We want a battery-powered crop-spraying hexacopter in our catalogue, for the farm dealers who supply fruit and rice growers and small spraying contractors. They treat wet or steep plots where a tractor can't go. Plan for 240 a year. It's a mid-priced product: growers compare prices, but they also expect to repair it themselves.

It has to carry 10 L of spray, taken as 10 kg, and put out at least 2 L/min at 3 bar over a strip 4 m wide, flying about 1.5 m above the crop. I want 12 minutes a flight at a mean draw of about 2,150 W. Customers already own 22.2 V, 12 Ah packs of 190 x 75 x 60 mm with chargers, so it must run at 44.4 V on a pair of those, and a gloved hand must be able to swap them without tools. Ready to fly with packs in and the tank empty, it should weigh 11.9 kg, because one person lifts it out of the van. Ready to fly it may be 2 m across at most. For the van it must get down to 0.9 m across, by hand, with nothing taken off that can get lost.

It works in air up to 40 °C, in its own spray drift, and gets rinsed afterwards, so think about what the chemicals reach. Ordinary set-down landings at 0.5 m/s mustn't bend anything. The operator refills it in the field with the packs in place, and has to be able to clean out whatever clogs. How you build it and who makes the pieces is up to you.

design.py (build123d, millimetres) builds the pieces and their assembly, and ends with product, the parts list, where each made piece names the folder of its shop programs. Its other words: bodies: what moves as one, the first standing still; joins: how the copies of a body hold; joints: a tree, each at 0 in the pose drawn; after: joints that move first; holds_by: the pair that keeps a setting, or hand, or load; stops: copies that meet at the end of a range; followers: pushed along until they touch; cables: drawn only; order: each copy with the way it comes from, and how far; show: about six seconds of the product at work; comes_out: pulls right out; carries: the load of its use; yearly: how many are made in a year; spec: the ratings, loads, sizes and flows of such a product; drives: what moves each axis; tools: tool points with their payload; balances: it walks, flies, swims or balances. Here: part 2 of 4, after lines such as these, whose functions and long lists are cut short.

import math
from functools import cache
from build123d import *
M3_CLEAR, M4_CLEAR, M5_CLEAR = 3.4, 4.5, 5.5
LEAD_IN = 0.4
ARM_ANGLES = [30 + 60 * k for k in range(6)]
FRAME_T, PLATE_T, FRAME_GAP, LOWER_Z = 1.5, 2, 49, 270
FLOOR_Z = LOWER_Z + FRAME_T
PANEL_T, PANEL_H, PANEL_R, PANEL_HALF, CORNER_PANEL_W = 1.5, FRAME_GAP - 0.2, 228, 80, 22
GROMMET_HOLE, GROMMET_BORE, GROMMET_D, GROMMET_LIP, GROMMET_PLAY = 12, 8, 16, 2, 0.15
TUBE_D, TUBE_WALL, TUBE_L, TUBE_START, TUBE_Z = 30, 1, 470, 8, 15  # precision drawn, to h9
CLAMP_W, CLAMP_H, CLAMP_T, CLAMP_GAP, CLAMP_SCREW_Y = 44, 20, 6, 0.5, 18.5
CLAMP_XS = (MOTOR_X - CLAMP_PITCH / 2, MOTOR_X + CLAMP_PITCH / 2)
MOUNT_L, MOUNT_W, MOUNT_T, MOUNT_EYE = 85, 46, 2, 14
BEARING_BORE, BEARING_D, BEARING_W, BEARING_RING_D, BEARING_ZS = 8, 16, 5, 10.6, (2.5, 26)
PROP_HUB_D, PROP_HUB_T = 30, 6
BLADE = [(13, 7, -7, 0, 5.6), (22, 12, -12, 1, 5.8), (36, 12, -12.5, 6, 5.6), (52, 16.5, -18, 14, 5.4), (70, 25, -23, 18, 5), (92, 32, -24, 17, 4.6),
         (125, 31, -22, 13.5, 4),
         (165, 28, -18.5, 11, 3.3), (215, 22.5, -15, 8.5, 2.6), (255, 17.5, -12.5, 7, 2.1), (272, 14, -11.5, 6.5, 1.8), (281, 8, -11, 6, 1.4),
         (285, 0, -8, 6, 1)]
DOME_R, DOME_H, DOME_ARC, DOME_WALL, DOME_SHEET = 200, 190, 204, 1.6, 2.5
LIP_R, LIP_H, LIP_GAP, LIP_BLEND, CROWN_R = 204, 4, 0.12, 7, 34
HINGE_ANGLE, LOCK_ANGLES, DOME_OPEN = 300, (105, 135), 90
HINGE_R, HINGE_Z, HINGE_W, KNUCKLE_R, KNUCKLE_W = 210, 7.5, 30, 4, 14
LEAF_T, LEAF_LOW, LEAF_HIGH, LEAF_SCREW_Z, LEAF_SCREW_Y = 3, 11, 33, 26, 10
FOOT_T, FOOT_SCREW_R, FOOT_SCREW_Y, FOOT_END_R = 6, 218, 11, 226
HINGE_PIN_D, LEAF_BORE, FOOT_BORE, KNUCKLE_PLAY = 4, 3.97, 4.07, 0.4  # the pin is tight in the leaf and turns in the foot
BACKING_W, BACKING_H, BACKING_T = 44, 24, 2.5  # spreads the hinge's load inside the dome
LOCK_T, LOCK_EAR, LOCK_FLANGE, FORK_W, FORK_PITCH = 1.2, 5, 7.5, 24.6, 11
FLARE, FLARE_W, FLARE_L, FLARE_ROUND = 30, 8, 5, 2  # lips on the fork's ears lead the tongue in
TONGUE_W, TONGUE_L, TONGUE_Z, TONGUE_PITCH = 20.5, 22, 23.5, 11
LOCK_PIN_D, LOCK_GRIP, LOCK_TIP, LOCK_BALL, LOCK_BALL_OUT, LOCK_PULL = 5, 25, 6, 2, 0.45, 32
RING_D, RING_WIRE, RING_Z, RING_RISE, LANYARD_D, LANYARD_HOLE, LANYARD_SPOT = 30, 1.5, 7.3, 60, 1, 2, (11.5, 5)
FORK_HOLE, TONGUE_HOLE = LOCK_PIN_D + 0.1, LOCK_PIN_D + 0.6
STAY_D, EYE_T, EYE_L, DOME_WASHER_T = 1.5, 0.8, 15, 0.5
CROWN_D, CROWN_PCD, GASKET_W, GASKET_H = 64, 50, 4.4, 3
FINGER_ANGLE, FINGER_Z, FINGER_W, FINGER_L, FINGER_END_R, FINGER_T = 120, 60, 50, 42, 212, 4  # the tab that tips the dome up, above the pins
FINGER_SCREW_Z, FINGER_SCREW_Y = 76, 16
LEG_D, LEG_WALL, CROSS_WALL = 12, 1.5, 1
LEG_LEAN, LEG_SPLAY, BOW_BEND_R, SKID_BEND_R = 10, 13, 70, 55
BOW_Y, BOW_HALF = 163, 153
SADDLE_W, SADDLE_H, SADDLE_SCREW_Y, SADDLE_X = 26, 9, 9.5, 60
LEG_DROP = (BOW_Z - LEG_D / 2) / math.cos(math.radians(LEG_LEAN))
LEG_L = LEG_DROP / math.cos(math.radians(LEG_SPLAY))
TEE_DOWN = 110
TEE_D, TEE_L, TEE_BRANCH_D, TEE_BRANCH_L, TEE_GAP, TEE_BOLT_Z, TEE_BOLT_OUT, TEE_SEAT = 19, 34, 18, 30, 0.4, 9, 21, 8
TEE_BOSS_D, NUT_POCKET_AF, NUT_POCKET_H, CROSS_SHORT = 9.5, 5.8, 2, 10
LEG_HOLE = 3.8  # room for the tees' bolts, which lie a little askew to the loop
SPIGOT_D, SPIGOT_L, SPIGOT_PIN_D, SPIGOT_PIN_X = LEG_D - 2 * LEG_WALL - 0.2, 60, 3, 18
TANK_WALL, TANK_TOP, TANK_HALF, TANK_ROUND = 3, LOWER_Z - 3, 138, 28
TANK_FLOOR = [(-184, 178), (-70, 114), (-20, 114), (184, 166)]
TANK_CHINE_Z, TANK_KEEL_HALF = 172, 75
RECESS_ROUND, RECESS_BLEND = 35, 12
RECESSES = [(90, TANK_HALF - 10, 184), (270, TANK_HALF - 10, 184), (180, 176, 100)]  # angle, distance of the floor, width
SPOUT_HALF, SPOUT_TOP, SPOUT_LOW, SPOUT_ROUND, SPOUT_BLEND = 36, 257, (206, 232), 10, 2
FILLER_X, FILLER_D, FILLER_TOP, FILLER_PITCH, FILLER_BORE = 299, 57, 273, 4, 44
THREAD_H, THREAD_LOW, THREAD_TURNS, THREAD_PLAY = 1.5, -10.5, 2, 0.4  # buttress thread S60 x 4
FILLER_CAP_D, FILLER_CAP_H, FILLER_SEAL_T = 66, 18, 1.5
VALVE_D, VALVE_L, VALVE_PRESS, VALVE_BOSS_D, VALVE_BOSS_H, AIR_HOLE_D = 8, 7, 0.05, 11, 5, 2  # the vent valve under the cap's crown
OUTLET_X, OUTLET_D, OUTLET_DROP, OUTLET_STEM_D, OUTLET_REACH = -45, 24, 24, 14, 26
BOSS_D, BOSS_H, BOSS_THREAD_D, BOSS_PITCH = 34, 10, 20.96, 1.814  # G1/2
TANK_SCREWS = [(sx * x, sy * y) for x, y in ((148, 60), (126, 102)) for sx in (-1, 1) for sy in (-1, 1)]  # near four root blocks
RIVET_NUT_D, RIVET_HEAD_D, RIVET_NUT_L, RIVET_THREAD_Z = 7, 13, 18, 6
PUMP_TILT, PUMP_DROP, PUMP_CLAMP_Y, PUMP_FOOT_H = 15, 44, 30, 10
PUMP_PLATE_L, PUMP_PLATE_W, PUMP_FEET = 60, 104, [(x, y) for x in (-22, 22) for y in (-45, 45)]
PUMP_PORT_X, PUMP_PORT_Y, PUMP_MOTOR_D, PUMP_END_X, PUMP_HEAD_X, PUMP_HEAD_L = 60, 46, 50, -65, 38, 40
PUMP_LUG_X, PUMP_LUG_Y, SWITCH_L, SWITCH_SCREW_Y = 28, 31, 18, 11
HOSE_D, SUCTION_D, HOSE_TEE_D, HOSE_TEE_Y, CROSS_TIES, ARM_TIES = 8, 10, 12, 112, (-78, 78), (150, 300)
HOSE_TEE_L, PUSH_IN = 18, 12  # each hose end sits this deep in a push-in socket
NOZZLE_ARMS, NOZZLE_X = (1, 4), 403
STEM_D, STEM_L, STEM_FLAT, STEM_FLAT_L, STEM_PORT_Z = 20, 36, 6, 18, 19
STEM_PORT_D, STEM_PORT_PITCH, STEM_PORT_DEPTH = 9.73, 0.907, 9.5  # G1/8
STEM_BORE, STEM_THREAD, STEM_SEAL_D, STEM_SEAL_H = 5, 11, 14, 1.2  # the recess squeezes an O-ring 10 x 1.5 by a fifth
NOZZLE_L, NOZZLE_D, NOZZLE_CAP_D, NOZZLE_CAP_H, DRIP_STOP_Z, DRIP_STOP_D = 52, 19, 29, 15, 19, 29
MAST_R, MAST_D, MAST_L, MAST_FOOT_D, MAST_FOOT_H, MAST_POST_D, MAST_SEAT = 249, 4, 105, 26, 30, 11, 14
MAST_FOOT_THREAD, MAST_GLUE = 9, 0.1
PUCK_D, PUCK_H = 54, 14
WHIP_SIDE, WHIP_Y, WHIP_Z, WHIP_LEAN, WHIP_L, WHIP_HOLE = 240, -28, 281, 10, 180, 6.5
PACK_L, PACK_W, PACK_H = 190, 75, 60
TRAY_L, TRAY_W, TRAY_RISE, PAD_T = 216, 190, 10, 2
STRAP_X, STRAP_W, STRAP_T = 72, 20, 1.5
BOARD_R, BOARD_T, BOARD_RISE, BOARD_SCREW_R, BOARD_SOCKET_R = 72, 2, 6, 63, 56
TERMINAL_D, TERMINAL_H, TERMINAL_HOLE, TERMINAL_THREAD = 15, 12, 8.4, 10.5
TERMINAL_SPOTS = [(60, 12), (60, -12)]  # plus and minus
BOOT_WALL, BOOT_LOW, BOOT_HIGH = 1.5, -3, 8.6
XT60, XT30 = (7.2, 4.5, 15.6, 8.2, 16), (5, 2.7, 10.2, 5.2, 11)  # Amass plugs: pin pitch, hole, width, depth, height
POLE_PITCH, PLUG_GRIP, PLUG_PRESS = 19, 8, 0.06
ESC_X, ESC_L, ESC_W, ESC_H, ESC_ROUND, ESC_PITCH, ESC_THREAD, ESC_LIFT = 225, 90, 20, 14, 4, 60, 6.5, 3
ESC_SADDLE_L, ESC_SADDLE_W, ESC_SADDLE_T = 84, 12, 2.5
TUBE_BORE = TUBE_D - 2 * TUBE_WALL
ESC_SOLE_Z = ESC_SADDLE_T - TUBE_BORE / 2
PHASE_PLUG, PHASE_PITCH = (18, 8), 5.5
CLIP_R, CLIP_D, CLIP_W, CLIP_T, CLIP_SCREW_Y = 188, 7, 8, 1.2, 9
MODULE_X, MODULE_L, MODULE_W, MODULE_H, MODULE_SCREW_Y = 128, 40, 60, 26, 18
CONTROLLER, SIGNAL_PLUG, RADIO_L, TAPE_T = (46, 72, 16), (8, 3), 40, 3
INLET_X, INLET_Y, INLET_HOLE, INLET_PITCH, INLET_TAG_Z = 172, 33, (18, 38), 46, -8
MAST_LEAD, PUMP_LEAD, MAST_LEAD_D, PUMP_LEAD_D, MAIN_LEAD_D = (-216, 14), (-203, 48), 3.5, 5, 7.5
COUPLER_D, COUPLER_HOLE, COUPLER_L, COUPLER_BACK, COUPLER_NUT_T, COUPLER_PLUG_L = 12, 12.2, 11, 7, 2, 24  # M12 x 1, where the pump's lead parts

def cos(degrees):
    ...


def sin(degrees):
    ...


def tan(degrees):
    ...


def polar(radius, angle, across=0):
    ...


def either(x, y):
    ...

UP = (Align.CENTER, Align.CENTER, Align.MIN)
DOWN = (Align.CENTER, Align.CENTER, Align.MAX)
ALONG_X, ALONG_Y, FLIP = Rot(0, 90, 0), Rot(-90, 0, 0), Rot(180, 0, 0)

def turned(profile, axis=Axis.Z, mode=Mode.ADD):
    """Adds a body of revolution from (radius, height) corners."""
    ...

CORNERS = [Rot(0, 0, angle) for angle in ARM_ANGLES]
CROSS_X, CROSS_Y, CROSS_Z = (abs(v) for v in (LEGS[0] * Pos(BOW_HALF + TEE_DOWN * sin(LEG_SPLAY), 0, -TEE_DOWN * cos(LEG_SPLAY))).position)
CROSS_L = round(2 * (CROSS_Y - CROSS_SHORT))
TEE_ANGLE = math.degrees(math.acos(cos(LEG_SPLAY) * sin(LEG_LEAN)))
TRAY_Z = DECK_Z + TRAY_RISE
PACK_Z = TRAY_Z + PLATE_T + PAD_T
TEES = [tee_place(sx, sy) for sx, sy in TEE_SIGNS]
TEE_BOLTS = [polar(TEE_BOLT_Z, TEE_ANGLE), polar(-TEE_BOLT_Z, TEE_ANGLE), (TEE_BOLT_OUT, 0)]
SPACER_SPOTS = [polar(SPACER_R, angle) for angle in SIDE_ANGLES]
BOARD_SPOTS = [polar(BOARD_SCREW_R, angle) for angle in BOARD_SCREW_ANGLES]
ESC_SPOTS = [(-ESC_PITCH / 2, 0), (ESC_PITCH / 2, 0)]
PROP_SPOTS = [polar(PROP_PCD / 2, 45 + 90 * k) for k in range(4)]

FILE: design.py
def aerofoil(radius, lead, trail, pitch, thick, hand):
    """The blade's section: nearly an ellipse at the root, cambered with a thin tail further out."""
    wing = min(max((radius - 22) / 40, 0), 1)
    points = []
    for k in range(16):
        turn = 22.5 * k
        y = (lead + trail) / 2 + (lead - trail) / 2 * cos(turn)
        z = thick / 2 * sin(turn) * (1 + 0.45 * wing * cos(turn)) + 0.03 * wing * (lead - trail) * sin(turn) ** 2
        points.append((radius, hand * y, PROP_HUB_T / 2 + z + (y - 8 * wing) * tan(pitch)))
    return Wire([Edge.make_spline(points, periodic=True, parameters=list(range(17)))])


def blade_row(radius):
    """The blade's sizes between two rows of the table."""
    inner, outer = next(pair for pair in zip(BLADE, BLADE[1:]) if pair[1][0] >= radius)
    return [a + (b - a) * (radius - inner[0]) / (outer[0] - inner[0]) for a, b in zip(inner, outer)]


def propeller(hand):
    stations = [13, 22, 36, 52, 70, 92, *range(114, 247, 22), 262, 273, 281, 285]
    blade = Solid.make_loft([aerofoil(*blade_row(radius), hand) for radius in stations])
    with BuildPart() as prop:
        Cylinder(PROP_HUB_D / 2, PROP_HUB_T, align=UP)
        add([blade, blade.rotate(Axis.Z, 180)])
        Hole(BEARING_BORE / 2 + 0.02)
        with Locations(*PROP_SPOTS):
            Hole(M3_CLEAR / 2)
    return prop.part


def make_propeller_ccw():
    return propeller(1)


def make_propeller_cw():
    return propeller(-1)


# ---- Dome ----
def dome_section(inset):
    """Half of the dome's body, `inset` under its skin."""
    with BuildSketch(Plane.XZ) as half:
        with BuildLine():
            curve = RadiusArc((DOME_R - inset, LIP_H + 4 - inset / 3), (CROWN_R, DOME_H - inset), inset - DOME_ARC)
            Polyline(curve @ 1, (0, DOME_H - inset), (0, LIP_GAP), (LIP_R - inset, LIP_GAP), (LIP_R - inset - 0.3, LIP_H - inset / 3), curve @ 0)
        make_face()
        for corner, radius in ((0, LIP_BLEND - inset), (-1, LIP_BLEND + inset)):
            fillet(half.vertices().filter_by(lambda v: 1 < v.Y < LIP_H + 6).sort_by(Axis.Y)[corner], radius)
    return half.sketch


@cache
def dome_body(inset=0):
    return revolve(dome_section(inset), Axis.Z, mode=Mode.PRIVATE)


def skin_r(z):
    return dome_body().find_intersection_points(Axis((0, 0, z), (1, 0, 0)))[-1][0].X


def on_skin(z):
    """A place on the dome's skin: x down the slope, z outward."""
    return Pos(skin_r(z), 0, z) * Rot(0, 90 - math.degrees(math.atan2(skin_r(z - 1) - skin_r(z + 1), 2)), 0)


LEAF_TURN = math.degrees(LEAF_SCREW_Y / DOME_R)
LEAF_SCREWS = [Rot(0, 0, turn) * on_skin(LEAF_SCREW_Z) for turn in (-LEAF_TURN, LEAF_TURN)]
TONGUE = on_skin(TONGUE_Z)
TONGUE_SCREWS = (-TONGUE_PITCH / 2, TONGUE_PITCH / 2)
TONGUE_PIN = tuple((TONGUE.inverse() * Pos(HINGE_R, 0, HINGE_Z)).position)[::2]
DOME_SCREWS = [Rot(0, 0, HINGE_ANGLE) * screw for screw in LEAF_SCREWS] + [Rot(0, 0, angle) * TONGUE * Pos(x, 0) for angle in LOCK_ANGLES for x in TONGUE_SCREWS]
FINGER_TURN = math.degrees(FINGER_SCREW_Y / DOME_R)
FINGER_SCREWS = [Rot(0, 0, turn) * on_skin(FINGER_SCREW_Z) for turn in (-FINGER_TURN, FINGER_TURN)]
DOME_SCREWS += [Rot(0, 0, FINGER_ANGLE) * screw for screw in FINGER_SCREWS]
CROWN_SPOTS = [polar(CROWN_PCD / 2, 45 + 90 * k) for k in range(4)]


def make_dome():
    with BuildPart() as dome:
        add(dome_body())
        add(dome_body(DOME_WALL), mode=Mode.SUBTRACT)
        with Locations(*DOME_SCREWS):
            Hole(M3_CLEAR / 2, 5)
        with Locations((0, 0, DOME_H)):
            Hole(M5_CLEAR / 2, 5)
            with Locations(*CROWN_SPOTS):
                Hole(M3_CLEAR / 2, 5)
    return dome.part


def make_crown_disc():
    with BuildPart() as disc:
        Cylinder(CROWN_D / 2, PLATE_T, align=UP)
        Hole(M5_CLEAR / 2)
        with Locations(*CROWN_SPOTS):
            Hole(M3_CLEAR / 2)
    return disc.part


def make_finger_tab():
    """On the dome's skin; the fingers go under its shelf."""
    with BuildPart() as tab:
        with BuildSketch(Plane.XY.offset(FINGER_Z)):
            with Locations((FINGER_END_R - FINGER_L / 2, 0)):
                RectangleRounded(FINGER_L, FINGER_W, 8)
        extrude(amount=FINGER_T)
        fillet(tab.faces().filter_by(Plane.XY).edges(), 1.5)
        with BuildSketch(Plane.YZ.offset(DOME_R - 40)):
            with Locations((0, FINGER_Z + 9)):
                RectangleRounded(FINGER_W + 6, 30, 6)
        add(extrude(amount=40, mode=Mode.PRIVATE) & dome_body(-LEAF_T))
        add(dome_body(), mode=Mode.SUBTRACT)
        with Locations(*FINGER_SCREWS):
            Hole(M3_CLEAR / 2, 5)
    return tab.part


def make_dome_gasket():
    """Inside the dome's rim, as it is pressed on the upper plate. Its hollow isn't drawn"""
    r = LIP_R - DOME_WALL
    with BuildPart() as gasket:
        turned([(r - GASKET_W, -1), (r + 1, -1), (r + 1, GASKET_H), (r - GASKET_W, GASKET_H)])
        add(Pos(0, 0, -LIP_GAP) * dome_body(DOME_WALL), mode=Mode.INTERSECT)
    return gasket.part


def make_hinge_foot():
    """On the upper plate, about the dome's centre."""
    with BuildPart() as foot:
        with BuildSketch(Plane.XZ):
            with Locations((HINGE_R, HINGE_Z)):
                Circle(KNUCKLE_R)
                Rectangle(2 * KNUCKLE_R, HINGE_Z, align=(Align.CENTER, Align.MAX))
        extrude(amount=HINGE_W / 2, both=True)
        with BuildSketch() as sole:
            with Locations(((HINGE_R + FOOT_END_R) / 2, 0)):
                RectangleRounded(FOOT_END_R - HINGE_R, HINGE_W, 2)
        extrude(amount=FOOT_T)
        Box(2 * FOOT_END_R, KNUCKLE_W + KNUCKLE_PLAY, 4 * HINGE_Z, mode=Mode.SUBTRACT)
        extrude(sole.sketch, amount=LEAF_T)
        with Locations(*[Pos(HINGE_R, 0, HINGE_Z) * Rot(turn, 0, 0) * Pos(0, 0, HINGE_W / 2) for turn in (-90, 90)]):
            CounterSinkHole(FOOT_BORE / 2, FOOT_BORE / 2 + LEAD_IN, HINGE_W / 2, 90)
        with Locations(*either(FOOT_SCREW_R, FOOT_SCREW_Y)):
            Hole(M3_CLEAR / 2)
    return foot.part


def make_hinge_leaf():
    """On the dome's skin; its heel meets the foot when the dome stands upright."""
    heel = HINGE_Z - LEAF_T
    with BuildPart() as leaf:
        with BuildSketch(Plane.XZ):
            with Locations((HINGE_R, HINGE_Z)):
                Circle(KNUCKLE_R)
            Polygon((HINGE_R + KNUCKLE_R, HINGE_Z), (HINGE_R + heel, HINGE_Z + 6), (HINGE_R + heel, HINGE_Z + 9), (DOME_R - 2, HINGE_Z + 13),
                    (DOME_R - 2, LEAF_LOW), (HINGE_R - KNUCKLE_R, HINGE_Z), align=None)
        extrude(amount=KNUCKLE_W / 2, both=True)
        with BuildSketch(Plane.YZ.offset(DOME_R - 10)):
            with Locations((0, (LEAF_LOW + LEAF_HIGH) / 2)):
                RectangleRounded(HINGE_W, LEAF_HIGH - LEAF_LOW, 3)
        add(extrude(amount=20, mode=Mode.PRIVATE) & dome_body(-LEAF_T))
        add(dome_body(), mode=Mode.SUBTRACT)
        with Locations(Pos(HINGE_R, 0, HINGE_Z) * ALONG_Y):
            Hole(LEAF_BORE / 2, HINGE_W)
        with Locations(*LEAF_SCREWS):
            Hole(M3_CLEAR / 2, 5)
    return leaf.part


def make_hinge_backing():
    """Inside the dome, behind the leaf."""
    with BuildPart() as backing:
        with BuildSketch(Plane.YZ.offset(DOME_R - 20)):
            with Locations((0, LEAF_SCREW_Z)):
                RectangleRounded(BACKING_W, BACKING_H, 6)
        extrude(amount=20)
        add(dome_body(DOME_WALL), mode=Mode.INTERSECT)
        add(dome_body(DOME_WALL + BACKING_T), mode=Mode.SUBTRACT)
        with Locations(*[place * FLIP * Pos(0, 0, DOME_WALL + BACKING_T) for place in LEAF_SCREWS]):  # flat seats for the nuts
            Cylinder(4, BACKING_T, align=UP, mode=Mode.SUBTRACT)
            Hole(M3_CLEAR / 2, 2 * BACKING_T)
    return backing.part


def make_hinge_pin():
    """Grooved in its middle third, where the leaf holds it."""
    with BuildPart() as pin:
        Cylinder(HINGE_PIN_D / 2, HINGE_W)
        chamfer(pin.edges().filter_by(GeomType.CIRCLE), LEAD_IN)
    return pin.part


FORK_TOP = HINGE_Z + LOCK_EAR


def fork_ear():
    end, lip = FORK_PITCH + LOCK_EAR, FLARE_W - LOCK_EAR
    with BuildSketch() as ear:
        Polygon((-LOCK_EAR, 0), (end, 0), (end, LOCK_FLANGE), (lip, FORK_TOP - 1), (lip, FORK_TOP), (-LOCK_EAR, FORK_TOP), align=None)
        fillet(ear.vertices().sort_by_distance((end, LOCK_FLANGE))[0], 3)
        fillet(ear.vertices().sort_by_distance((lip, FORK_TOP - 1))[0], 0.6)
    return ear.sketch


def tongue_ear():
    (x, z), end = TONGUE_PIN, TONGUE_L / 2
    with BuildSketch() as ear:
        Polygon((-end, 0), (end, 0), (end, z - LOCK_EAR), (x + LOCK_EAR, z - LOCK_EAR), (x + LOCK_EAR, z + LOCK_EAR), (x - 2, z + LOCK_EAR), (-end, LOCK_FLANGE),
                align=None)
        fillet(ear.vertices().filter_by(lambda v: v.X > x or v.Y > LOCK_FLANGE - 0.1), 4)
        fillet(ear.vertices().sort_by_distance((end, z - LOCK_EAR))[0], 1)
    return ear.sketch


def lock_channel(ear, width, screws, pin, pin_hole):
    """A web with two ears bent up; the pin goes through both."""
    with BuildPart() as channel:
        with BuildSketch(Plane.YZ):
            with Locations((0, width)):
                RectangleRounded(width, 2 * width, 2 * LOCK_T)
                RectangleRounded(width - 2 * LOCK_T, 2 * (width - LOCK_T), LOCK_T, mode=Mode.SUBTRACT)
        extrude(amount=2 * width, both=True)
        extrude(Plane.XZ * ear, amount=width, both=True, mode=Mode.INTERSECT)
        with Locations(*[(x, 0) for x in screws]):
            Hole(M3_CLEAR / 2, 2 * LOCK_T)
        with Locations(Pos(pin[0], 0, pin[1]) * ALONG_Y):
            Hole(pin_hole / 2, width)
    return channel.part


LOCK_FORK = (FORK_W, (0, FORK_PITCH), (0, HINGE_Z), FORK_HOLE)
LOCK_TONGUE = (TONGUE_W, TONGUE_SCREWS, TONGUE_PIN, TONGUE_HOLE)


def make_lock_fork():
    """On the upper plate, from under the pin."""
    bend = Axis((0, FORK_W / 2 + LOCK_T, FORK_TOP), (-1, 0, 0))
    with BuildPart() as fork:
        add(lock_channel(fork_ear(), *LOCK_FORK))
        top = fork.faces().group_by(Axis.Z)[-1].sort_by(Axis.Y)[-1]
        revolve(top, bend, FLARE)
        extrude(top.rotate(bend, FLARE), amount=FLARE_L)
        fillet(fork.edges().filter_by(lambda e: e.length < 2 * LOCK_T).group_by(Axis.Z)[-1], FLARE_ROUND)
        mirror(about=Plane.XZ)
        with Locations(Pos(LANYARD_SPOT[0], 0, LANYARD_SPOT[1]) * ALONG_Y):
            Hole(LANYARD_HOLE / 2, FORK_W)
    return fork.part


def make_lock_tongue():
    """On the dome's skin, from between its screws."""
    return lock_channel(tongue_ear(), *LOCK_TONGUE)


BALL_IN_PIN = Pos(LOCK_PIN_D / 2 + LOCK_BALL_OUT - LOCK_BALL / 2, 0, -LOCK_GRIP - LOCK_BALL / 2)


def make_lock_pin():
    """From under its shoulder; its sprung ball stands out behind the far ear. The pull ring is one with it"""
    r, tip, ring_r = LOCK_PIN_D / 2, -LOCK_GRIP - LOCK_TIP, (RING_D - RING_WIRE) / 2
    with BuildPart() as pin:
        turned([(0, tip), (r - 0.8, tip), (r, tip + 0.8), (r, 0), (4, 0), (4, 2), (0, 2)])
        with BuildSketch(Plane.XZ):
            SlotCenterPoint((0, RING_Z - 2), (0, RING_Z), LOCK_PIN_D)
            Rectangle(LOCK_PIN_D, RING_Z, align=(Align.CENTER, Align.MIN))
        extrude(amount=1.5, both=True)
        with Locations((ring_r, 0, RING_Z)):
            Torus(ring_r, RING_WIRE / 2)
        with Locations(BALL_IN_PIN * ALONG_X):
            Hole(LOCK_BALL / 2 + 0.02, LOCK_BALL / 2 + LOCK_BALL_OUT + 0.05)
    return pin.part


def make_lock_ball():
    with BuildPart() as ball:
        Sphere(LOCK_BALL / 2)
    return ball.part


def stay_eye(hole):
    """Crimped on an end of the wire that holds the open dome."""
    with BuildPart() as eye:
        with BuildSketch():
            Circle(hole / 2 + 2)
            Rectangle(EYE_L - 3, 3.5, align=(Align.MIN, Align.CENTER))
        extrude(amount=EYE_T)
        with Locations(Pos(EYE_L, 0, 1.75) * ALONG_X):
            Cylinder(1.7, 6, align=DOWN)
        Hole(hole / 2)
    return eye.part


def make_tray_eye():
    return stay_eye(3.2)


def make_crown_eye():
    return stay_eye(5.3)


# ---- Landing gear, in the plane of one loop, from the middle of its top ----
def leg_point(down):
    return BOW_HALF + down * sin(LEG_SPLAY), 0, -down * cos(LEG_SPLAY)

BOW_CORNERS, BOW_RADII = [(0, 0, 0), leg_point(0), leg_point(LEG_L), (0, 0, -LEG_DROP)], (BOW_BEND_R, SKID_BEND_R)
BOW_HOLES = [*[(Pos(leg_point(TEE_DOWN + z)) * Rot(0, 90 - LEG_SPLAY, 0), LEG_HOLE) for z in (-TEE_BOLT_Z, TEE_BOLT_Z)],
             *[(Pos(SPIGOT_PIN_X, 0, z) * ALONG_Y, SPIGOT_PIN_D) for z in (0, -LEG_DROP)]]


def make_leg_bow():
    """Half of a loop: along the top, down the leg in one length, and back along the floor."""
    with BuildPart() as tube:
        with BuildLine() as path:
            FilletPolyline(*BOW_CORNERS, radius=BOW_RADII)
        with BuildSketch(Plane.YZ):
            Circle(LEG_D / 2)
            Circle(LEG_D / 2 - LEG_WALL, mode=Mode.SUBTRACT)
        sweep(path=path.line)
        for place, d in BOW_HOLES:
            with Locations(place):
                Hole(d / 2, LEG_D)
    return tube.part


def make_leg_spigot():
    with BuildPart() as spigot:
        Cylinder(SPIGOT_D / 2, SPIGOT_L)
        chamfer(spigot.edges().filter_by(GeomType.CIRCLE), 2 * LEAD_IN)
        with Locations(*[Pos(0, 0, z) * ALONG_Y for z in (-SPIGOT_PIN_X, SPIGOT_PIN_X)]):
            Hole(SPIGOT_PIN_D / 2, SPIGOT_D)
    return spigot.part


CROSS_HOLE_Y = CROSS_Y - TEE_BOLT_OUT
CROSSES = [Location(Plane((sx * CROSS_X, 0, CROSS_Z), x_dir=Plane(tee).z_dir, z_dir=(0, 1, 0))) for sx, tee in ((-1, TEES[0]), (1, TEES[1]))]


def make_cross_tube():
    with BuildPart() as tube:
        Cylinder(LEG_D / 2, CROSS_L)
        Hole(LEG_D / 2 - CROSS_WALL)
        with Locations(*[Pos(0, 0, z) * ALONG_X for z in (-CROSS_HOLE_Y, CROSS_HOLE_Y)]):
            Hole(M3_CLEAR / 2, LEG_D)
    return tube.part


def tee_half(side):
    """A shell over the leg and over the end of the cross tube."""
    along_leg = Rot(0, 0, TEE_ANGLE) * ALONG_X
    with BuildPart() as half:
        with Locations(along_leg):
            Cylinder(TEE_D / 2, TEE_L)
        with Locations(ALONG_X):
            Cylinder(TEE_BRANCH_D / 2, TEE_BRANCH_L, align=UP)
        with Locations(*TEE_BOLTS):
            Cylinder(TEE_BOSS_D / 2, 2 * (TEE_SEAT + NUT_POCKET_H))
        with Locations(along_leg):
            Hole(LEG_D / 2, TEE_L)
        with Locations(ALONG_X):
            Cylinder(LEG_D / 2, TEE_BRANCH_L + 1, align=UP, mode=Mode.SUBTRACT)
        with Locations(*TEE_BOLTS):
            Hole(M3_CLEAR / 2)
        with BuildSketch(Plane.XY.offset(side * TEE_SEAT)):  # pockets for the nuts or the heads
            with Locations(*TEE_BOLTS):
                RegularPolygon(NUT_POCKET_AF / 2, 6, major_radius=False)
        extrude(amount=side * NUT_POCKET_H, mode=Mode.SUBTRACT)
        split(bisect_by=Plane.XY.offset(side * TEE_GAP), keep=Keep.TOP if side > 0 else Keep.BOTTOM)
    return half.part


def make_tee_half_right():
    return tee_half(1)


def make_tee_half_left():
    return tee_half(-1)


# ---- Tank ----
def shrunk(corners, by):
    with BuildSketch() as outline:
        Polygon(*corners, align=None)
        offset(amount=-by, kind=Kind.INTERSECTION)
    return outline.sketch


def tank_vessel(inset):
    """A hopper that drains to its sump, with every edge rounded."""
    keel = TANK_FLOOR[1][1]
    side = shrunk([*TANK_FLOOR, (TANK_FLOOR[-1][0], TANK_TOP), (TANK_FLOOR[0][0], TANK_TOP)], TANK_ROUND)
    half = [(TANK_KEEL_HALF, keel), (TANK_HALF, TANK_CHINE_Z), (TANK_HALF, TANK_TOP)]
    front = shrunk([*half, *[(-y, z) for y, z in reversed(half)]], TANK_ROUND)
    with BuildPart() as vessel:
        extrude(Plane.XZ * side, amount=TANK_HALF, both=True)
        extrude(Plane.YZ * front, amount=FILLER_X, both=True, mode=Mode.INTERSECT)
        offset(amount=TANK_ROUND - inset, kind=Kind.ARC)
    return vessel.part


def tank_recessed(inset):
    """Upright recesses stiffen both sides and the back."""
    with BuildPart() as recesses:
        with BuildSketch():
            for angle, floor, width in RECESSES:
                with Locations(Rot(0, 0, angle) * Pos(floor + 40, 0)):
                    RectangleRounded(80 + 2 * inset, width + 2 * inset, RECESS_ROUND + inset)
        extrude(amount=LOWER_Z)
    vessel = tank_vessel(inset)
    body = vessel - recesses.part
    return body.fillet(RECESS_BLEND - inset, new_edges(vessel, recesses.part, combined=body))


def tank_spout(inset):
    root, tip = TANK_FLOOR[-1][0] - 30, FILLER_X + SPOUT_HALF + 1
    with BuildPart() as spout:
        with BuildSketch():
            SlotCenterPoint((root, 0), (FILLER_X, 0), 2 * (SPOUT_HALF - inset))
        extrude(amount=SPOUT_TOP - inset)
        with BuildSketch(Plane.XZ):
            Polygon((root, SPOUT_LOW[0] + inset), (tip, SPOUT_LOW[1] + inset), (tip, TANK_TOP), (root, TANK_TOP), align=None)
        extrude(amount=SPOUT_HALF + 1, both=True, mode=Mode.INTERSECT)
        fillet(spout.faces().sort_by(Axis.Z)[0].edges().filter_by(lambda e: e.center().X > root + 1), SPOUT_ROUND - inset)
        fillet(spout.faces().sort_by(Axis.Z)[-1].edges().filter_by(lambda e: e.center().X > root + 1), 5 - inset)
        with Locations((FILLER_X, 0, FILLER_TOP - inset)):
            Cylinder(FILLER_D / 2 - inset, FILLER_TOP - SPOUT_TOP + 4, align=DOWN)
        if inset:
            fillet(spout.edges(Select.NEW), inset)
    return spout.part


def ridge(base_r, crest_r, z, base_w, crest_w):
    """One turn of the filler's thread, from its start at height z."""
    section = Plane.XZ * Polygon((base_r, z - base_w / 2), (crest_r, z - crest_w / 2), (crest_r, z + crest_w / 2), (base_r, z + base_w / 2), align=None,
                                 mode=Mode.PRIVATE)
    return Solid.sweep(section.face(), Edge.make_helix(FILLER_PITCH, FILLER_PITCH, base_r, (0, 0, z)), is_frenet=True)


NECK_RIDGE = ridge(FILLER_D / 2 - 0.3, FILLER_D / 2 + THREAD_H, THREAD_LOW, 2.2, 0.8)
CAP_RIDGE = ridge(FILLER_D / 2 + THREAD_H + THREAD_PLAY + 0.3, FILLER_D / 2 + THREAD_PLAY, THREAD_LOW - 1.75, 2, 0.6)


@cache
def tank_body(inset=0):
    vessel, spout = tank_recessed(inset), tank_spout(inset)
    body = vessel.fuse(spout)
    body = body.fillet(SPOUT_BLEND + inset, new_edges(vessel, spout, combined=body))
    for turn in range(0 if inset else THREAD_TURNS):
        body += Pos(FILLER_X, 0, FILLER_TOP + turn * FILLER_PITCH) * NECK_RIDGE
    return body


TANK_HOLES = [((FILLER_X, 0, FILLER_TOP), FILLER_BORE), ((OUTLET_X, 0, TANK_FLOOR[1][1]), OUTLET_D), *[((x, y, TANK_TOP), RIVET_NUT_D) for x, y in TANK_SCREWS]]


def make_tank():
    with BuildPart() as tank:
        add(tank_body())
        add(tank_body(TANK_WALL), mode=Mode.SUBTRACT)
        for spot, d in TANK_HOLES:
            with Locations(spot):
                Hole(d / 2, TANK_WALL + 1)
    return tank.part


def make_filler_cap():
    """From the rim of the neck."""
    top = FILLER_SEAL_T + 2.5
    with BuildPart() as cap:
        with Locations((0, 0, top)):
            Cylinder(FILLER_CAP_D / 2, FILLER_CAP_H, align=DOWN)
        fillet(cap.edges().sort_by(Axis.Z)[-1], 2)
        with Locations((0, 0, top - 3)):
            with PolarLocations(FILLER_CAP_D / 2, 36):  # grip
                Box(1, 1.5, FILLER_CAP_H, align=DOWN, mode=Mode.SUBTRACT)
        with Locations((0, 0, FILLER_SEAL_T)):
            Cylinder(FILLER_D / 2 + THREAD_H + THREAD_PLAY, FILLER_CAP_H, align=DOWN, mode=Mode.SUBTRACT)
        for turn in range(THREAD_TURNS):
            add(Pos(0, 0, turn * FILLER_PITCH) * CAP_RIDGE)
        with Locations((0, 0, FILLER_SEAL_T)):  # seat of the vent valve
            Cylinder(VALVE_BOSS_D / 2, VALVE_BOSS_H, align=DOWN)
            Cylinder((VALVE_D - VALVE_PRESS) / 2, VALVE_BOSS_H, align=DOWN, mode=Mode.SUBTRACT)
        Hole(AIR_HOLE_D / 2)
    return cap.part


def make_vent_valve():
    """Lets air in and keeps the liquid in when the aircraft leans. Its rubber flaps are drawn as one shut web between its two ports"""
    r, port, web = VALVE_D / 2, AIR_HOLE_D / 2 + 1, -VALVE_L / 2
    with BuildPart() as valve:
        turned([(port, 0), (r - LEAD_IN, 0), (r, -LEAD_IN), (r, -VALVE_L), (port, -VALVE_L), (port, web - 0.5), (0, web - 0.5), (0, web + 0.5),
                (port, web + 0.5)])
    return valve.part


def make_filler_seal():
    return ring(FILLER_D + 2 * THREAD_H, FILLER_BORE, FILLER_SEAL_T + 0.3)


def make_rivet_nut():
    """Its head spaces the tank from the lower plate. Drawn without its knurl, before the shank is upset under the wall"""
    head, r = LOWER_Z - TANK_TOP, RIVET_NUT_D / 2
    with BuildPart() as nut:
        turned([(2.8, head), (RIVET_HEAD_D / 2, head), (RIVET_HEAD_D / 2, 0), (r, 0), (r, -RIVET_NUT_L), (0, -RIVET_NUT_L), (0, 2 - RIVET_NUT_L),
                (2.5, 2 - RIVET_NUT_L), (2.5, -RIVET_THREAD_Z), (2.8, -RIVET_THREAD_Z)])
    return nut.part


def make_outlet_boss():
    """From the underside of the tank, to which its flange is spin-welded."""
    bore = BOSS_THREAD_D / 2
    with BuildPart() as boss:
        turned([(bore, TANK_WALL), (OUTLET_D / 2, TANK_WALL), (OUTLET_D / 2, 0), (BOSS_D / 2, 0), (BOSS_D / 2, -3), (BOSS_D / 2 - 3, -3),
                (BOSS_D / 2 - 3, -BOSS_H), (bore, -BOSS_H)])
    return boss.part


def make_outlet_strainer():
    """A swivel elbow that screws out from below, to be cleaned and to drain the tank. Its O-ring and the gauze in its windows aren't drawn"""
    r, low = OUTLET_STEM_D / 2, -OUTLET_DROP - 8
    with BuildPart() as outlet:
        turned([(0, 26), (r - 1, 26), (r, 25), (r, 0), (BOSS_THREAD_D / 2, 0), (BOSS_THREAD_D / 2, -BOSS_H), (r, -BOSS_H), (r, low), (0, low)])
        with BuildSketch(Plane.XY.offset(-BOSS_H)):
            RegularPolygon(13.5, 6, major_radius=False)
        extrude(amount=-5)
        with Locations(Pos(0, -OUTLET_REACH, -OUTLET_DROP) * Rot(90, 0, 0)):
            Cylinder(r - 0.2, OUTLET_REACH, align=DOWN)
            CounterBoreHole(3.5, SUCTION_D / 2, PUSH_IN, OUTLET_REACH)
        with Locations((0, 0, -OUTLET_DROP - 3.5)):
            Cylinder(5, OUTLET_DROP + 27, align=UP, mode=Mode.SUBTRACT)
        with Locations((0, 0, TANK_WALL)):
            with PolarLocations(6, 6):
                Box(4, 3.5, 19, align=UP, mode=Mode.SUBTRACT)
    return outlet.part


# ---- Pump, about its shaft ----
PUMP_CLAMP_SPOTS = [(x, y) for x in (-SADDLE_SCREW_Y, SADDLE_SCREW_Y) for y in (-PUMP_CLAMP_Y, PUMP_CLAMP_Y)]
PUMP_FOOT_Z = PUMP_DROP - SADDLE_H - PLATE_T


def make_pump_plate():
    with BuildPart() as plate:
        with BuildSketch():
            RectangleRounded(PUMP_PLATE_L, PUMP_PLATE_W, 6)
        extrude(amount=PLATE_T)
        with Locations(*PUMP_FEET):
            Hole(M4_CLEAR / 2)
        with Locations(*PUMP_CLAMP_SPOTS):
            Hole(M3_CLEAR / 2)
    return plate.part


def make_pump_motor():
    r, foot_x, foot_y = PUMP_MOTOR_D / 2, *PUMP_FEET[-1]
    with BuildPart() as motor:
        turned([(0, PUMP_END_X), (r, PUMP_END_X), (r + 2, PUMP_END_X + 2), (r + 2, PUMP_END_X + 16), (r, PUMP_END_X + 16), (r, 20), (r + 3, 22),
                (r + 3, PUMP_HEAD_X), (0, PUMP_HEAD_X)], Axis.X)
        with Locations(*[Pos(PUMP_LUG_X, y, 0) * ALONG_X for y in (-PUMP_LUG_Y, PUMP_LUG_Y)]):  # lugs of the tie screws
            Cylinder(4.5, PUMP_HEAD_X - PUMP_LUG_X, align=UP)
            Hole(M3_CLEAR / 2, PUMP_HEAD_X - PUMP_LUG_X)
        for x in (-foot_x, foot_x):  # ribbed wings with rubber feet
            with BuildSketch(Plane.YZ.offset(x)):
                Polygon((-r + 4, 4), (r - 4, 4), (foot_y - 7, PUMP_FOOT_Z - 9), (foot_y - 7, PUMP_FOOT_Z - 3), (7 - foot_y, PUMP_FOOT_Z - 3),
                        (7 - foot_y, PUMP_FOOT_Z - 9), align=None)
                with Locations(*[Pos(side * y, z) * Rot(0, 0, side * 50) for side in (-1, 1) for y, z in ((28, 18.5), (25, 24.5))]):
                    SlotOverall(9, 3, mode=Mode.SUBTRACT)
            extrude(amount=4, both=True)
        with Locations(*[(x, y, PUMP_FOOT_Z) for x, y in PUMP_FEET]):
            Cylinder(8, PUMP_FOOT_H, align=DOWN)
            Hole(M4_CLEAR / 2, PUMP_FOOT_H)
        turned([(0, PUMP_END_X + 4), (2.55, PUMP_END_X + 4), (2.55, PUMP_END_X + 14), (16, PUMP_END_X + 14), (16, 14), (2.55, 14), (2.55, 24), (12, 24),
                (12, PUMP_HEAD_X), (0, PUMP_HEAD_X)], Axis.X, Mode.SUBTRACT)
    return motor.part


def make_pump_armature():
    with BuildPart() as armature:
        turned([(0, PUMP_END_X + 4.1), (2.5, PUMP_END_X + 4.1), (2.5, PUMP_END_X + 14.1), (15.5, PUMP_END_X + 14.1), (15.5, 13.9), (2.5, 13.9), (2.5, 34),
                (0, 34)], Axis.X)
        with Locations(Pos(27, 0, 1.5) * ALONG_X):  # the eccentric that works the diaphragm
            Cylinder(8, 7, align=UP)
    return armature.part


def make_pump_head():
    with BuildPart() as head:
        with BuildSketch(Plane.YZ.offset(PUMP_HEAD_X)):
            RectangleRounded(PUMP_MOTOR_D + 8, PUMP_MOTOR_D + 2, 14)
        extrude(amount=PUMP_HEAD_L)
        fillet(head.faces().sort_by(Axis.X)[-1].edges(), 5)
        with Locations(*[Pos(PUMP_HEAD_X, y, 0) * ALONG_X for y in (-PUMP_LUG_Y, PUMP_LUG_Y)]):
            Cylinder(4.5, 11, align=UP)
            Hole(1.5, 9)
        with Locations(*[Pos(PUMP_HEAD_X + PUMP_HEAD_L, y, 0) * ALONG_X for y in (-SWITCH_SCREW_Y, SWITCH_SCREW_Y)]):
            Hole(1.5, 9)
        with Locations(Pos(PUMP_PORT_X, 0, 0) * ALONG_Y):
            Cylinder(9, 2 * PUMP_PORT_Y - 16)
            Cylinder(7, 2 * PUMP_PORT_Y)
        for side, hose in ((-1, SUCTION_D), (1, HOSE_D)):  # push-in ports; the valves between them aren't drawn
            with Locations(Pos(PUMP_PORT_X, side * PUMP_PORT_Y, 0) * Rot(-90 * side, 0, 0)):
                CounterBoreHole(3, hose / 2, PUSH_IN, PUMP_PORT_Y)
    return head.part


def make_pump_switch():
    with BuildPart() as switch:
        with BuildSketch(Plane.YZ.offset(PUMP_HEAD_X + PUMP_HEAD_L)):
            RectangleRounded(34, 28, 6)
        extrude(amount=SWITCH_L)
        fillet(switch.faces().sort_by(Axis.X)[-1].edges(), 3)
        with Locations(*[Pos(PUMP_HEAD_X + PUMP_HEAD_L, y, 0) * ALONG_X for y in (-SWITCH_SCREW_Y, SWITCH_SCREW_Y)]):
            Hole(M3_CLEAR / 2, SWITCH_L)
    return switch.part


def make_hose_tee():
    """Push-in tee for 8 mm hose: the run along y, the branch along x."""
    with BuildPart() as tee:
        with Locations(ALONG_Y):
            Cylinder(HOSE_TEE_D / 2, 2 * HOSE_TEE_L)
        with Locations(ALONG_X):
            Cylinder(HOSE_TEE_D / 2, HOSE_TEE_L, align=UP)
        with Locations(*[turn * Pos(0, 0, HOSE_TEE_L) for turn in (ALONG_X, ALONG_Y, ALONG_Y * FLIP)]):
            CounterBoreHole(2.9, HOSE_D / 2, PUSH_IN, HOSE_TEE_L + 1)
    return tee.part


def hose_tie(tube, hose):
    """Round a tube along z and the hose that lies on its +x side."""
    with BuildPart() as tie:
        for grow, mode in ((1, Mode.ADD), (0, Mode.SUBTRACT)):
            big, small, apart = tube / 2 + grow, hose / 2 + grow, (tube + hose) / 2
            touch = math.degrees(math.acos((big - small) / apart))
            with BuildSketch() as loop:
                with BuildLine():
                    back = ThreePointArc(polar(big, touch), (-big, 0), polar(big, -touch))
                    x, y = polar(small, touch)
                    front = ThreePointArc((apart + x, y), (apart + small, 0), (apart + x, -y))
                    Line(back @ 0, front @ 0)
                    Line(back @ 1, front @ 1)
                make_face()
            extrude(loop.sketch, amount=1.8, both=True, mode=mode)
        with Locations((0, tube / 2 + 0.5)):
            Box(5, 4, 5, align=(Align.CENTER, Align.MIN, Align.CENTER))
    return tie.part


def make_arm_tie():
    return hose_tie(TUBE_D, HOSE_D)


def make_tee_tie():
    return hose_tie(LEG_D, HOSE_TEE_D)


def make_cross_tie():
    return hose_tie(LEG_D, HOSE_D)


# ---- Nozzle ----
HANGER_SPOTS = either(CLAMP_XS[1] - NOZZLE_X, CLAMP_SCREW_Y)


def make_nozzle_hanger():
    x = CLAMP_XS[1] - NOZZLE_X
    with BuildPart() as hanger:
        with BuildSketch() as outline:
            Polygon((-11, -10), (x - 5, -MOUNT_W / 2 - 1), (x + 5, -MOUNT_W / 2 - 1), (x + 5, MOUNT_W / 2 + 1), (x - 5, MOUNT_W / 2 + 1), (-11, 10), align=None)
            fillet(outline.vertices(), 4)
        extrude(amount=MOUNT_T)
        Hole(M5_CLEAR / 2)
        with Locations(*HANGER_SPOTS):
            Hole(M3_CLEAR / 2)
    return hanger.part


STEM_WAY_TOP, NOZZLE_THREAD_D, NOZZLE_THREAD_L = STEM_PORT_Z - 3, 10, 7.5  # M10 x 1


def make_nozzle_stem():
    """From its top face; the hose comes in at -x and the nozzle screws in below."""
    with BuildPart() as stem:
        Cylinder(STEM_D / 2, STEM_L, align=DOWN)
        chamfer(stem.edges().filter_by(GeomType.CIRCLE), LEAD_IN)
        Cylinder(2.5, STEM_THREAD, align=DOWN, mode=Mode.SUBTRACT)
        with Locations((0, 0, -STEM_L)):
            Cylinder(STEM_SEAL_D / 2, STEM_SEAL_H, align=UP, mode=Mode.SUBTRACT)
            Cylinder(NOZZLE_THREAD_D / 2, STEM_THREAD, align=UP, mode=Mode.SUBTRACT)
            Cylinder(STEM_BORE / 2, STEM_L - STEM_WAY_TOP, align=UP, mode=Mode.SUBTRACT)
        with Locations(Pos(-STEM_FLAT, 0, -STEM_PORT_Z) * ALONG_X):
            Box(STEM_FLAT_L, STEM_D, 5, align=DOWN, mode=Mode.SUBTRACT)
            Cylinder(STEM_PORT_D / 2, STEM_PORT_DEPTH, align=UP, mode=Mode.SUBTRACT)
    return stem.part


def make_nozzle_seal():
    with BuildPart() as seal:
        Torus(NOZZLE_THREAD_D / 2 + 0.75, 0.75)
    return seal.part


FITTING_L, FITTING_THREAD, FITTING_STOP = 21, 6, 2.5


def make_hose_fitting():
    """From its seat; it seals there with a captive O-ring of its own."""
    with BuildPart() as fitting:
        with BuildSketch():
            RegularPolygon(7, 6, major_radius=False)
        extrude(amount=5)
        turned([(0, -FITTING_THREAD), (STEM_PORT_D / 2, -FITTING_THREAD), (STEM_PORT_D / 2, 0), (6.9, 0), (6.9, 18.5), (5, 18.5), (5, 19.6), (6, 19.6),
                (6, FITTING_L), (0, FITTING_L)])
        with Locations((0, 0, FITTING_L)):
            CounterBoreHole(3, HOSE_D / 2 + 0.1, FITTING_L - FITTING_STOP)
    return fitting.part


def make_nozzle_body():
    """From its shoulder; the side barrel holds the spring and diaphragm of the drip stop."""
    r = NOZZLE_D / 2
    with BuildPart() as body:
        turned([(0, NOZZLE_THREAD_L), (NOZZLE_THREAD_D / 2, NOZZLE_THREAD_L), (NOZZLE_THREAD_D / 2, 0), (r + 2, 0), (r + 2, -4), (r, -5), (r, -33),
                (r + 2, -34), (r + 2, -37), (r, -38), (r, -NOZZLE_L), (0, -NOZZLE_L)])
        with Locations(Pos(0, 0, -DRIP_STOP_Z) * Rot(0, -90, 0)):
            Cylinder(r - 0.5, 17, align=UP)
            with Locations((0, 0, 16)):
                Cylinder(DRIP_STOP_D / 2, 12, align=UP)
                Cylinder(7, 17, align=UP)
                with PolarLocations(DRIP_STOP_D / 2 + 1, 8):
                    Cylinder(2.5, 12, align=UP, mode=Mode.SUBTRACT)
        Hole(STEM_BORE / 2)
        with Locations((0, 0, -NOZZLE_L)):
            Cylinder(5.5, 18, align=UP, mode=Mode.SUBTRACT)
    return body.part


def make_nozzle_screen():
    with BuildPart() as screen:
        turned([(0, 16), (4.5, 16), (4.5, 0), (7.5, 0), (7.5, -1), (3.5, -1), (3.5, 15), (0, 15)])
        with Locations((0, 0, 2)):
            with PolarLocations(4, 8):
                Box(2, 1, 12, align=UP, mode=Mode.SUBTRACT)
    return screen.part


def make_nozzle_gasket():
    return ring(NOZZLE_D - 1, 8, 2.4)  # the cap squeezes it to 2


def make_fan_tip():
    with BuildPart() as tip:
        turned([(3, 0), (7.5, 0), (7.5, -1.5), (5, -1.5), (5, -7), (4, -8), (0.6, -8), (0.6, -6), (3, -4)])
        with BuildSketch(Plane.YZ):  # the vee spreads the jet to a fan of 110 degrees
            Polygon((0, -6), (-1, -8), (1, -8), align=None)
        extrude(amount=5, both=True, mode=Mode.SUBTRACT)
    return tip.part


def make_nozzle_cap():
    r, low = NOZZLE_CAP_D / 2, -6.5
    with BuildPart() as cap:
        turned([(5.05, low), (r - 4, low), (r, low + 4), (r, low + NOZZLE_CAP_H), (NOZZLE_D / 2, low + NOZZLE_CAP_H), (NOZZLE_D / 2, -4.5), (5.05, -4.5)])
        with Locations((0, 0, low + 4)):
            with PolarLocations(r + 1.5, 2, 75):  # wings
                Box(6, 3, NOZZLE_CAP_H - 4, align=UP)
        with Locations((0, 0, low + NOZZLE_CAP_H)):
            with PolarLocations(r - 2.8, 12):  # pockets between the ribs of its rim
                Box(2.4, 4, 6, align=DOWN, mode=Mode.SUBTRACT)
    return cap.part


# ---- Antennas ----
MAST_FOOT_SIDE = [(MAST_FOOT_D / 2, 0), (MAST_FOOT_D / 2, 3), (MAST_POST_D / 2, 7), (MAST_POST_D / 2, MAST_FOOT_H - 5), (MAST_D / 2 + 1.5, MAST_FOOT_H)]


def make_mast_foot():
    with BuildPart() as foot:
        turned([(0, 0), *MAST_FOOT_SIDE, (0, MAST_FOOT_H)])
        Cylinder(2, MAST_FOOT_THREAD, align=UP, mode=Mode.SUBTRACT)
        with Locations((0, 0, MAST_FOOT_H)):
            Hole((MAST_D + MAST_GLUE) / 2, MAST_SEAT)
    return foot.part


def make_mast():
    with BuildPart() as mast:
        Cylinder(MAST_D / 2, MAST_L, align=UP)
    return mast.part


def make_satellite_antenna():
    """From the top of the mast."""
    with BuildPart() as puck:
        with Locations((0, 0, 2)):
            Cylinder(PUCK_D / 2, PUCK_H, align=UP)
        fillet(puck.edges().filter_by(GeomType.CIRCLE), 4)
        turned([(MAST_D / 2 + 0.05, -6), (4, -6), (6, 2), (0, 2), (0, 0), (MAST_D / 2 + 0.05, 0)])
        with Locations(Pos(0, 0, 8) * ALONG_X):
            Cylinder(3, PUCK_D / 2 + 7, align=UP)
    return puck.part


def make_whip_antenna():
    """From the outside of the panel; SMA nut, knuckle and whip."""
    with BuildPart() as whip:
        turned([(3.175, 0), (5, 0), (5, 12), (4, 13), (4, 24), (0, 24), (0, 8), (3.175, 8)], Axis.X)
        with Locations((24, 0, -12)):
            Cylinder(6.5, 50, align=UP)
            with Locations((0, 0, 50)):
                Cone(6.5, 3.5, 70, align=UP)
            Cylinder(3.2, WHIP_L + 12, align=UP)
        fillet(whip.edges().filter_by(GeomType.CIRCLE).sort_by(Axis.Z)[-1], 2.5)
    return whip.part


def make_telemetry_radio():
    with BuildPart() as radio:
        with Locations((-PANEL_T - RADIO_L / 2, 0, 0)):
            Box(RADIO_L, 28, 2 * (WHIP_Z - FLOOR_Z))
        fillet(radio.edges().filter_by(Axis.X), 2)
        with Locations(Pos(-PANEL_T, 0, 0) * ALONG_X):  # SMA socket, 1/4-36
            Cylinder(3.175, PANEL_T + 7, align=UP)
    return radio.part


# ---- Batteries and electrics ----
def case(length, width, height, corner=2):
    with BuildPart() as unit:
        Box(length, width, height, align=UP)
        fillet(unit.edges().filter_by(Axis.Z), corner)
    return unit.part


def make_battery_tray():
    with BuildPart() as tray:
        with BuildSketch():
            RectangleRounded(TRAY_L, TRAY_W, 12)
            with Locations(*[(x, y) for x in (-STRAP_X, STRAP_X) for y in (-PACK_W - 1, PACK_W + 1)]):
                SlotOverall(STRAP_W + 5, 3, mode=Mode.SUBTRACT)
            with GridLocations(94, PACK_W, 2, 2):
                RectangleRounded(76, 52, 8, mode=Mode.SUBTRACT)
        extrude(amount=PLATE_T)
        with Locations(*SPACER_SPOTS):
            Hole(M3_CLEAR / 2)
    return tray.part


def make_battery_pad():
    with BuildPart() as pad:
        with BuildSketch():
            RectangleRounded(PACK_L, 2 * PACK_W - 2, 6)
        extrude(amount=PAD_T)
    return pad.part


def make_battery():
    with BuildPart() as pack:
        Box(PACK_L, PACK_W, PACK_H, align=UP)
        fillet(pack.edges(), 3)
    return pack.part


def make_battery_strap():
    """Round both packs and under the tray."""
    high = PACK_Z + PACK_H - TRAY_Z
    with BuildPart() as strap:
        with BuildSketch(Plane.YZ):
            with Locations((0, high / 2)):
                RectangleRounded(2 * (PACK_W + STRAP_T), high + 2 * STRAP_T, STRAP_T + 0.5)
                RectangleRounded(2 * PACK_W, high, 0.5, mode=Mode.SUBTRACT)
        extrude(amount=STRAP_W / 2, both=True)
    return strap.part


def keyed(width, depth):
    """Outline of a power plug: two corners are cut off, so that it goes in one way only."""
    with BuildSketch() as outline:
        Rectangle(depth, width)
        chamfer(outline.vertices().group_by(Axis.Y)[0], depth / 4)
    return outline.sketch


def board_socket(pitch, hole, width, depth, height):
    with BuildPart() as socket:
        extrude(keyed(width, depth), amount=height)
        extrude(Plane.XY.offset(height) * keyed(width - 2, depth - 2), amount=-height / 2, mode=Mode.SUBTRACT)
        with Locations(*either(0, pitch / 2)):
            Cylinder(hole / 2 - 0.1, BOARD_T + 1.5, align=DOWN)
    return socket.part


def lead_plug(width, depth, nose, grip=PLUG_GRIP):
    """From the mouth of its socket."""
    with BuildPart() as plug:
        extrude(keyed(width, depth), amount=grip)
        extrude(keyed(width - 2 + PLUG_PRESS, depth - 2 + PLUG_PRESS), amount=-nose)
    return plug.part


def make_motor_socket():
    return board_socket(*XT60)


def make_motor_plug():
    return lead_plug(*XT60[2:4], XT60[4] / 2)


def make_pump_socket():
    return board_socket(*XT30)


def make_pump_plug():
    return lead_plug(*XT30[2:4], XT30[4] / 2)


INLET = (INLET_HOLE[1] - 1.2, INLET_HOLE[0] - 1.2)


def make_battery_socket():
    """Panel socket, from the top of the upper plate; its leads leave sideways, under the plate."""
    with BuildPart() as socket:
        extrude(Plane.XY.offset(4) * keyed(*INLET), amount=-16)
        with BuildSketch(Plane.XY.offset(-FRAME_T)):
            SlotCenterToCenter(INLET_PITCH, INLET_HOLE[0], rotation=90)
        extrude(amount=-6)
        extrude(Plane.XY.offset(4) * keyed(INLET[0] - 2, INLET[1] - 2), amount=-10, mode=Mode.SUBTRACT)
        with Locations(*either(0, INLET_PITCH / 2)):
            Hole(1.5)
    return socket.part


def make_battery_plug():
    return lead_plug(*INLET, 10, 2 * PLUG_GRIP)


def make_distribution_board():
    with BuildPart() as board:
        with BuildSketch():
            RegularPolygon(BOARD_R, 12, major_radius=False, rotation=15)
        extrude(amount=BOARD_T)
        with Locations(*BOARD_SPOTS):
            Hole(1.6)
        with Locations(*TERMINAL_SPOTS):
            Hole(TERMINAL_HOLE / 2)
        for angles, (pitch, hole, *_) in ((ARM_ANGLES, XT60), ([180], XT30)):
            with Locations(*[polar(BOARD_SOCKET_R, angle, y) for angle in angles for y in (-pitch / 2, pitch / 2)]):
                Hole(hole / 2)
    return board.part


def make_terminal_bush():
    """From the top of the board, in which it is soldered."""
    with BuildPart() as bush:
        Cylinder(TERMINAL_D / 2, TERMINAL_H, align=UP)
        Cylinder(TERMINAL_HOLE / 2 - 0.1, BOARD_T, align=DOWN)
        with Locations((0, 0, TERMINAL_H)):
            Hole(4, TERMINAL_THREAD)
    return bush.part


LUG_L, LUG_W, LUG_T, LUG_PALM, LUG_HOLE, LUG_D, LUG_BORE, LUG_BARREL, SPRING_WASHER_T = 23.5, 13, 2, 8, 8.4, 7.5, 5.5, 11, 2

def make_cable_lug():
    """A flat palm that opens into a tube; the wire leaves along x."""
    with BuildPart() as lug:
        with BuildSketch():
            Circle(LUG_W / 2)
            Rectangle(LUG_PALM + 0.1, LUG_W, align=(Align.MIN, Align.CENTER))
            Circle(LUG_HOLE / 2, mode=Mode.SUBTRACT)
        extrude(amount=LUG_T)
        with BuildSketch(Plane.YZ.offset(LUG_PALM)):
            with Locations((0, LUG_T / 2)):
                RectangleRounded(LUG_W, LUG_T, 0.2 * LUG_T)
        with BuildSketch(Plane.YZ.offset(LUG_L - LUG_BARREL)):
            with Locations((0, LUG_D / 2)):
                RectangleRounded(LUG_D, LUG_D, LUG_D / 2 - 0.02)
        loft()
        for d, mode in ((LUG_D, Mode.ADD), (LUG_BORE, Mode.SUBTRACT)):
            with BuildSketch(Plane.YZ.offset(LUG_L - LUG_BARREL)):
                with Locations((0, LUG_D / 2)):
                    Circle(d / 2)
            extrude(amount=LUG_BARREL, mode=mode)
        with Locations((LUG_L - LUG_BARREL + 1.3, 0, LUG_D)):  # to see that the wire is home
            Cylinder(0.8, LUG_D, mode=Mode.SUBTRACT)
    return lug.part


def make_terminal_boot():
    """From the top of its bush, which it grips; it covers screw, lug and crimp."""
    with BuildPart() as boot:
        for grow, mode in ((BOOT_WALL, Mode.ADD), (0, Mode.SUBTRACT)):
            with BuildSketch(Plane.XY.offset(BOOT_LOW)):
                Circle(TERMINAL_D / 2 - 0.05 + grow)
                Rectangle(LUG_L + 1, LUG_W + 0.2 + 2 * grow, align=(Align.MIN, Align.CENTER))
            extrude(amount=BOOT_HIGH - BOOT_LOW + grow, mode=mode)
    return boot.part


PHASE_PORT = Pos(ESC_L / 2, 0, ESC_H / 2) * ALONG_X
SIGNAL_PORTS = [corner * Pos(16, 5, CONTROLLER[2]) for corner in CORNERS]  # speed controllers
SIGNAL_PORTS += [Pos(x, y, CONTROLLER[2]) for x, y in ((-14, 29), (0, 29), (-14, -29), (0, -29), (14, -29))]  # antenna, receiver, pump, radio, supply


def make_speed_controller():
    """From the middle of its flat sole, which takes the heat of its transistors."""
    with BuildPart() as esc:
        Box(ESC_L, ESC_W, ESC_H, align=UP)
        fillet(esc.edges().filter_by(Axis.X), ESC_ROUND)
        with Locations(*ESC_SPOTS):
            Cylinder(1.5, ESC_THREAD, align=UP, mode=Mode.SUBTRACT)
        extrude(PHASE_PORT * keyed(*[side - 2 for side in PHASE_PLUG]), amount=-PLUG_GRIP, mode=Mode.SUBTRACT)
    return esc.part


def make_controller_saddle():
    """About the tube's axis. It leads the heat from the controller's flat sole into the tube's wall, on which it lies with thermal paste"""
    with BuildPart() as saddle:
        with BuildSketch(Plane.YZ):
            Circle(TUBE_BORE / 2)
            with Locations((0, ESC_SOLE_Z)):
                Rectangle(ESC_SADDLE_W, TUBE_BORE, align=(Align.CENTER, Align.MAX), mode=Mode.INTERSECT)
        extrude(amount=ESC_SADDLE_L / 2, both=True)
        with Locations(*ESC_SPOTS):
            Hole(M3_CLEAR / 2, TUBE_D)
    return saddle.part


def make_phase_plug():
    """Its three contacts snap into it once the motor's leads are through the grommet and out of the tube's open end."""
    return lead_plug(*PHASE_PLUG, PLUG_GRIP - 1)


CLIP_Z = CLIP_D / 2 + CLIP_T


def make_lead_clip():
    """Round an arm's supply and signal leads, it keeps the fold's pull off their plugs."""
    with BuildPart() as clip:
        with BuildSketch(Plane.YZ):
            Rectangle(CLIP_SCREW_Y + 4, 2 * CLIP_T, align=(Align.MIN, Align.MIN))
            with Locations((0, CLIP_Z)):
                Circle(CLIP_Z)
                Circle(CLIP_D / 2, mode=Mode.SUBTRACT)
        extrude(amount=CLIP_W / 2, both=True)
        with Locations((0, CLIP_SCREW_Y)):
            Hole(M3_CLEAR / 2)
    return clip.part


def make_flight_controller():
    with BuildPart() as controller:
        add(case(*CONTROLLER, 4))
        for port in SIGNAL_PORTS:
            extrude(port * keyed(*SIGNAL_PLUG), amount=-PLUG_GRIP, mode=Mode.SUBTRACT)
    return controller.part


def make_signal_plug():
    return lead_plug(SIGNAL_PLUG[0] + 2, SIGNAL_PLUG[1] + 2, PLUG_GRIP - 1, 5)


def make_lead_grommet():
    """From the underside of the upper plate; it is slit, and shuts round the mast's lead."""
    with BuildPart() as rubber:
        with Locations((0, 0, -GROMMET_LIP), (0, 0, FRAME_T)):
            Cylinder(GROMMET_D / 2, GROMMET_LIP, align=UP)
        fillet(rubber.edges().filter_by(GeomType.CIRCLE), 0.8)
        Cylinder(GROMMET_HOLE / 2, FRAME_T, align=UP)
        Hole(MAST_LEAD_D / 2)
    return rubber.part


def make_mast_lead_tie():
    """Drawn tight on the lead behind its grommet, it takes a pull from outside."""
    with BuildPart() as tie:
        add(ring(MAST_LEAD_D + 2, MAST_LEAD_D, 2.5))
        with Locations((MAST_LEAD_D / 2 + 0.5, 0)):
            Box(4.5, 4.5, 4, align=(Align.MIN, Align.CENTER, Align.MIN))
    return tie.part


def make_pump_coupler():
    """From the top of the lower plate; the pump's lead plugs in from below."""
    r = COUPLER_D / 2
    with BuildPart() as socket:
        turned([(0, COUPLER_BACK), (r, COUPLER_BACK), (r, 2), (r + 2, 2), (r + 2, 0), (r, 0), (r, LEAD_IN - COUPLER_L), (r - LEAD_IN, -COUPLER_L), (0, -COUPLER_L)])
        extrude(Plane.XY.offset(-COUPLER_L) * keyed(7, 6), amount=PLUG_GRIP, mode=Mode.SUBTRACT)
    return socket.part


def make_coupler_nut():
    with BuildPart() as nut:
        with BuildSketch():
            RegularPolygon(COUPLER_D / 2 + 1, 6, major_radius=False)
            Circle(COUPLER_D / 2, mode=Mode.SUBTRACT)
        extrude(amount=COUPLER_NUT_T)
    return nut.part


def make_coupler_plug():
    """From the mouth of its socket. Its screwed ring is one with it"""
    r = COUPLER_D / 2
    with BuildPart() as plug:
        turned([(0, 0), (r, 0), (r, -6), (r + 1.5, -6), (r + 1.5, 3), (r + 0.5, 3), (r + 0.5, COUPLER_PLUG_L - 10), (PUMP_LEAD_D / 2 + 1, COUPLER_PLUG_L),
                (0, COUPLER_PLUG_L)])
        extrude(keyed(6.9, 5.9), amount=1 - PLUG_GRIP)
    return plug.part


def make_damping_pad():
    return case(CONTROLLER[0] - 6, CONTROLLER[1] - 6, TAPE_T, 4)


def make_power_module():
    """From its underside. It hangs under the upper plate, on one harness with the battery sockets."""
    with BuildPart() as module:
        add(case(MODULE_L, MODULE_W, MODULE_H))
        with Locations(*[(0, y, MODULE_H) for y in (-MODULE_SCREW_Y, MODULE_SCREW_Y)]):
            Hole(1.5, 8)
    return module.part


def make_pump_driver():
    return case(MODULE_L, 32, 14)
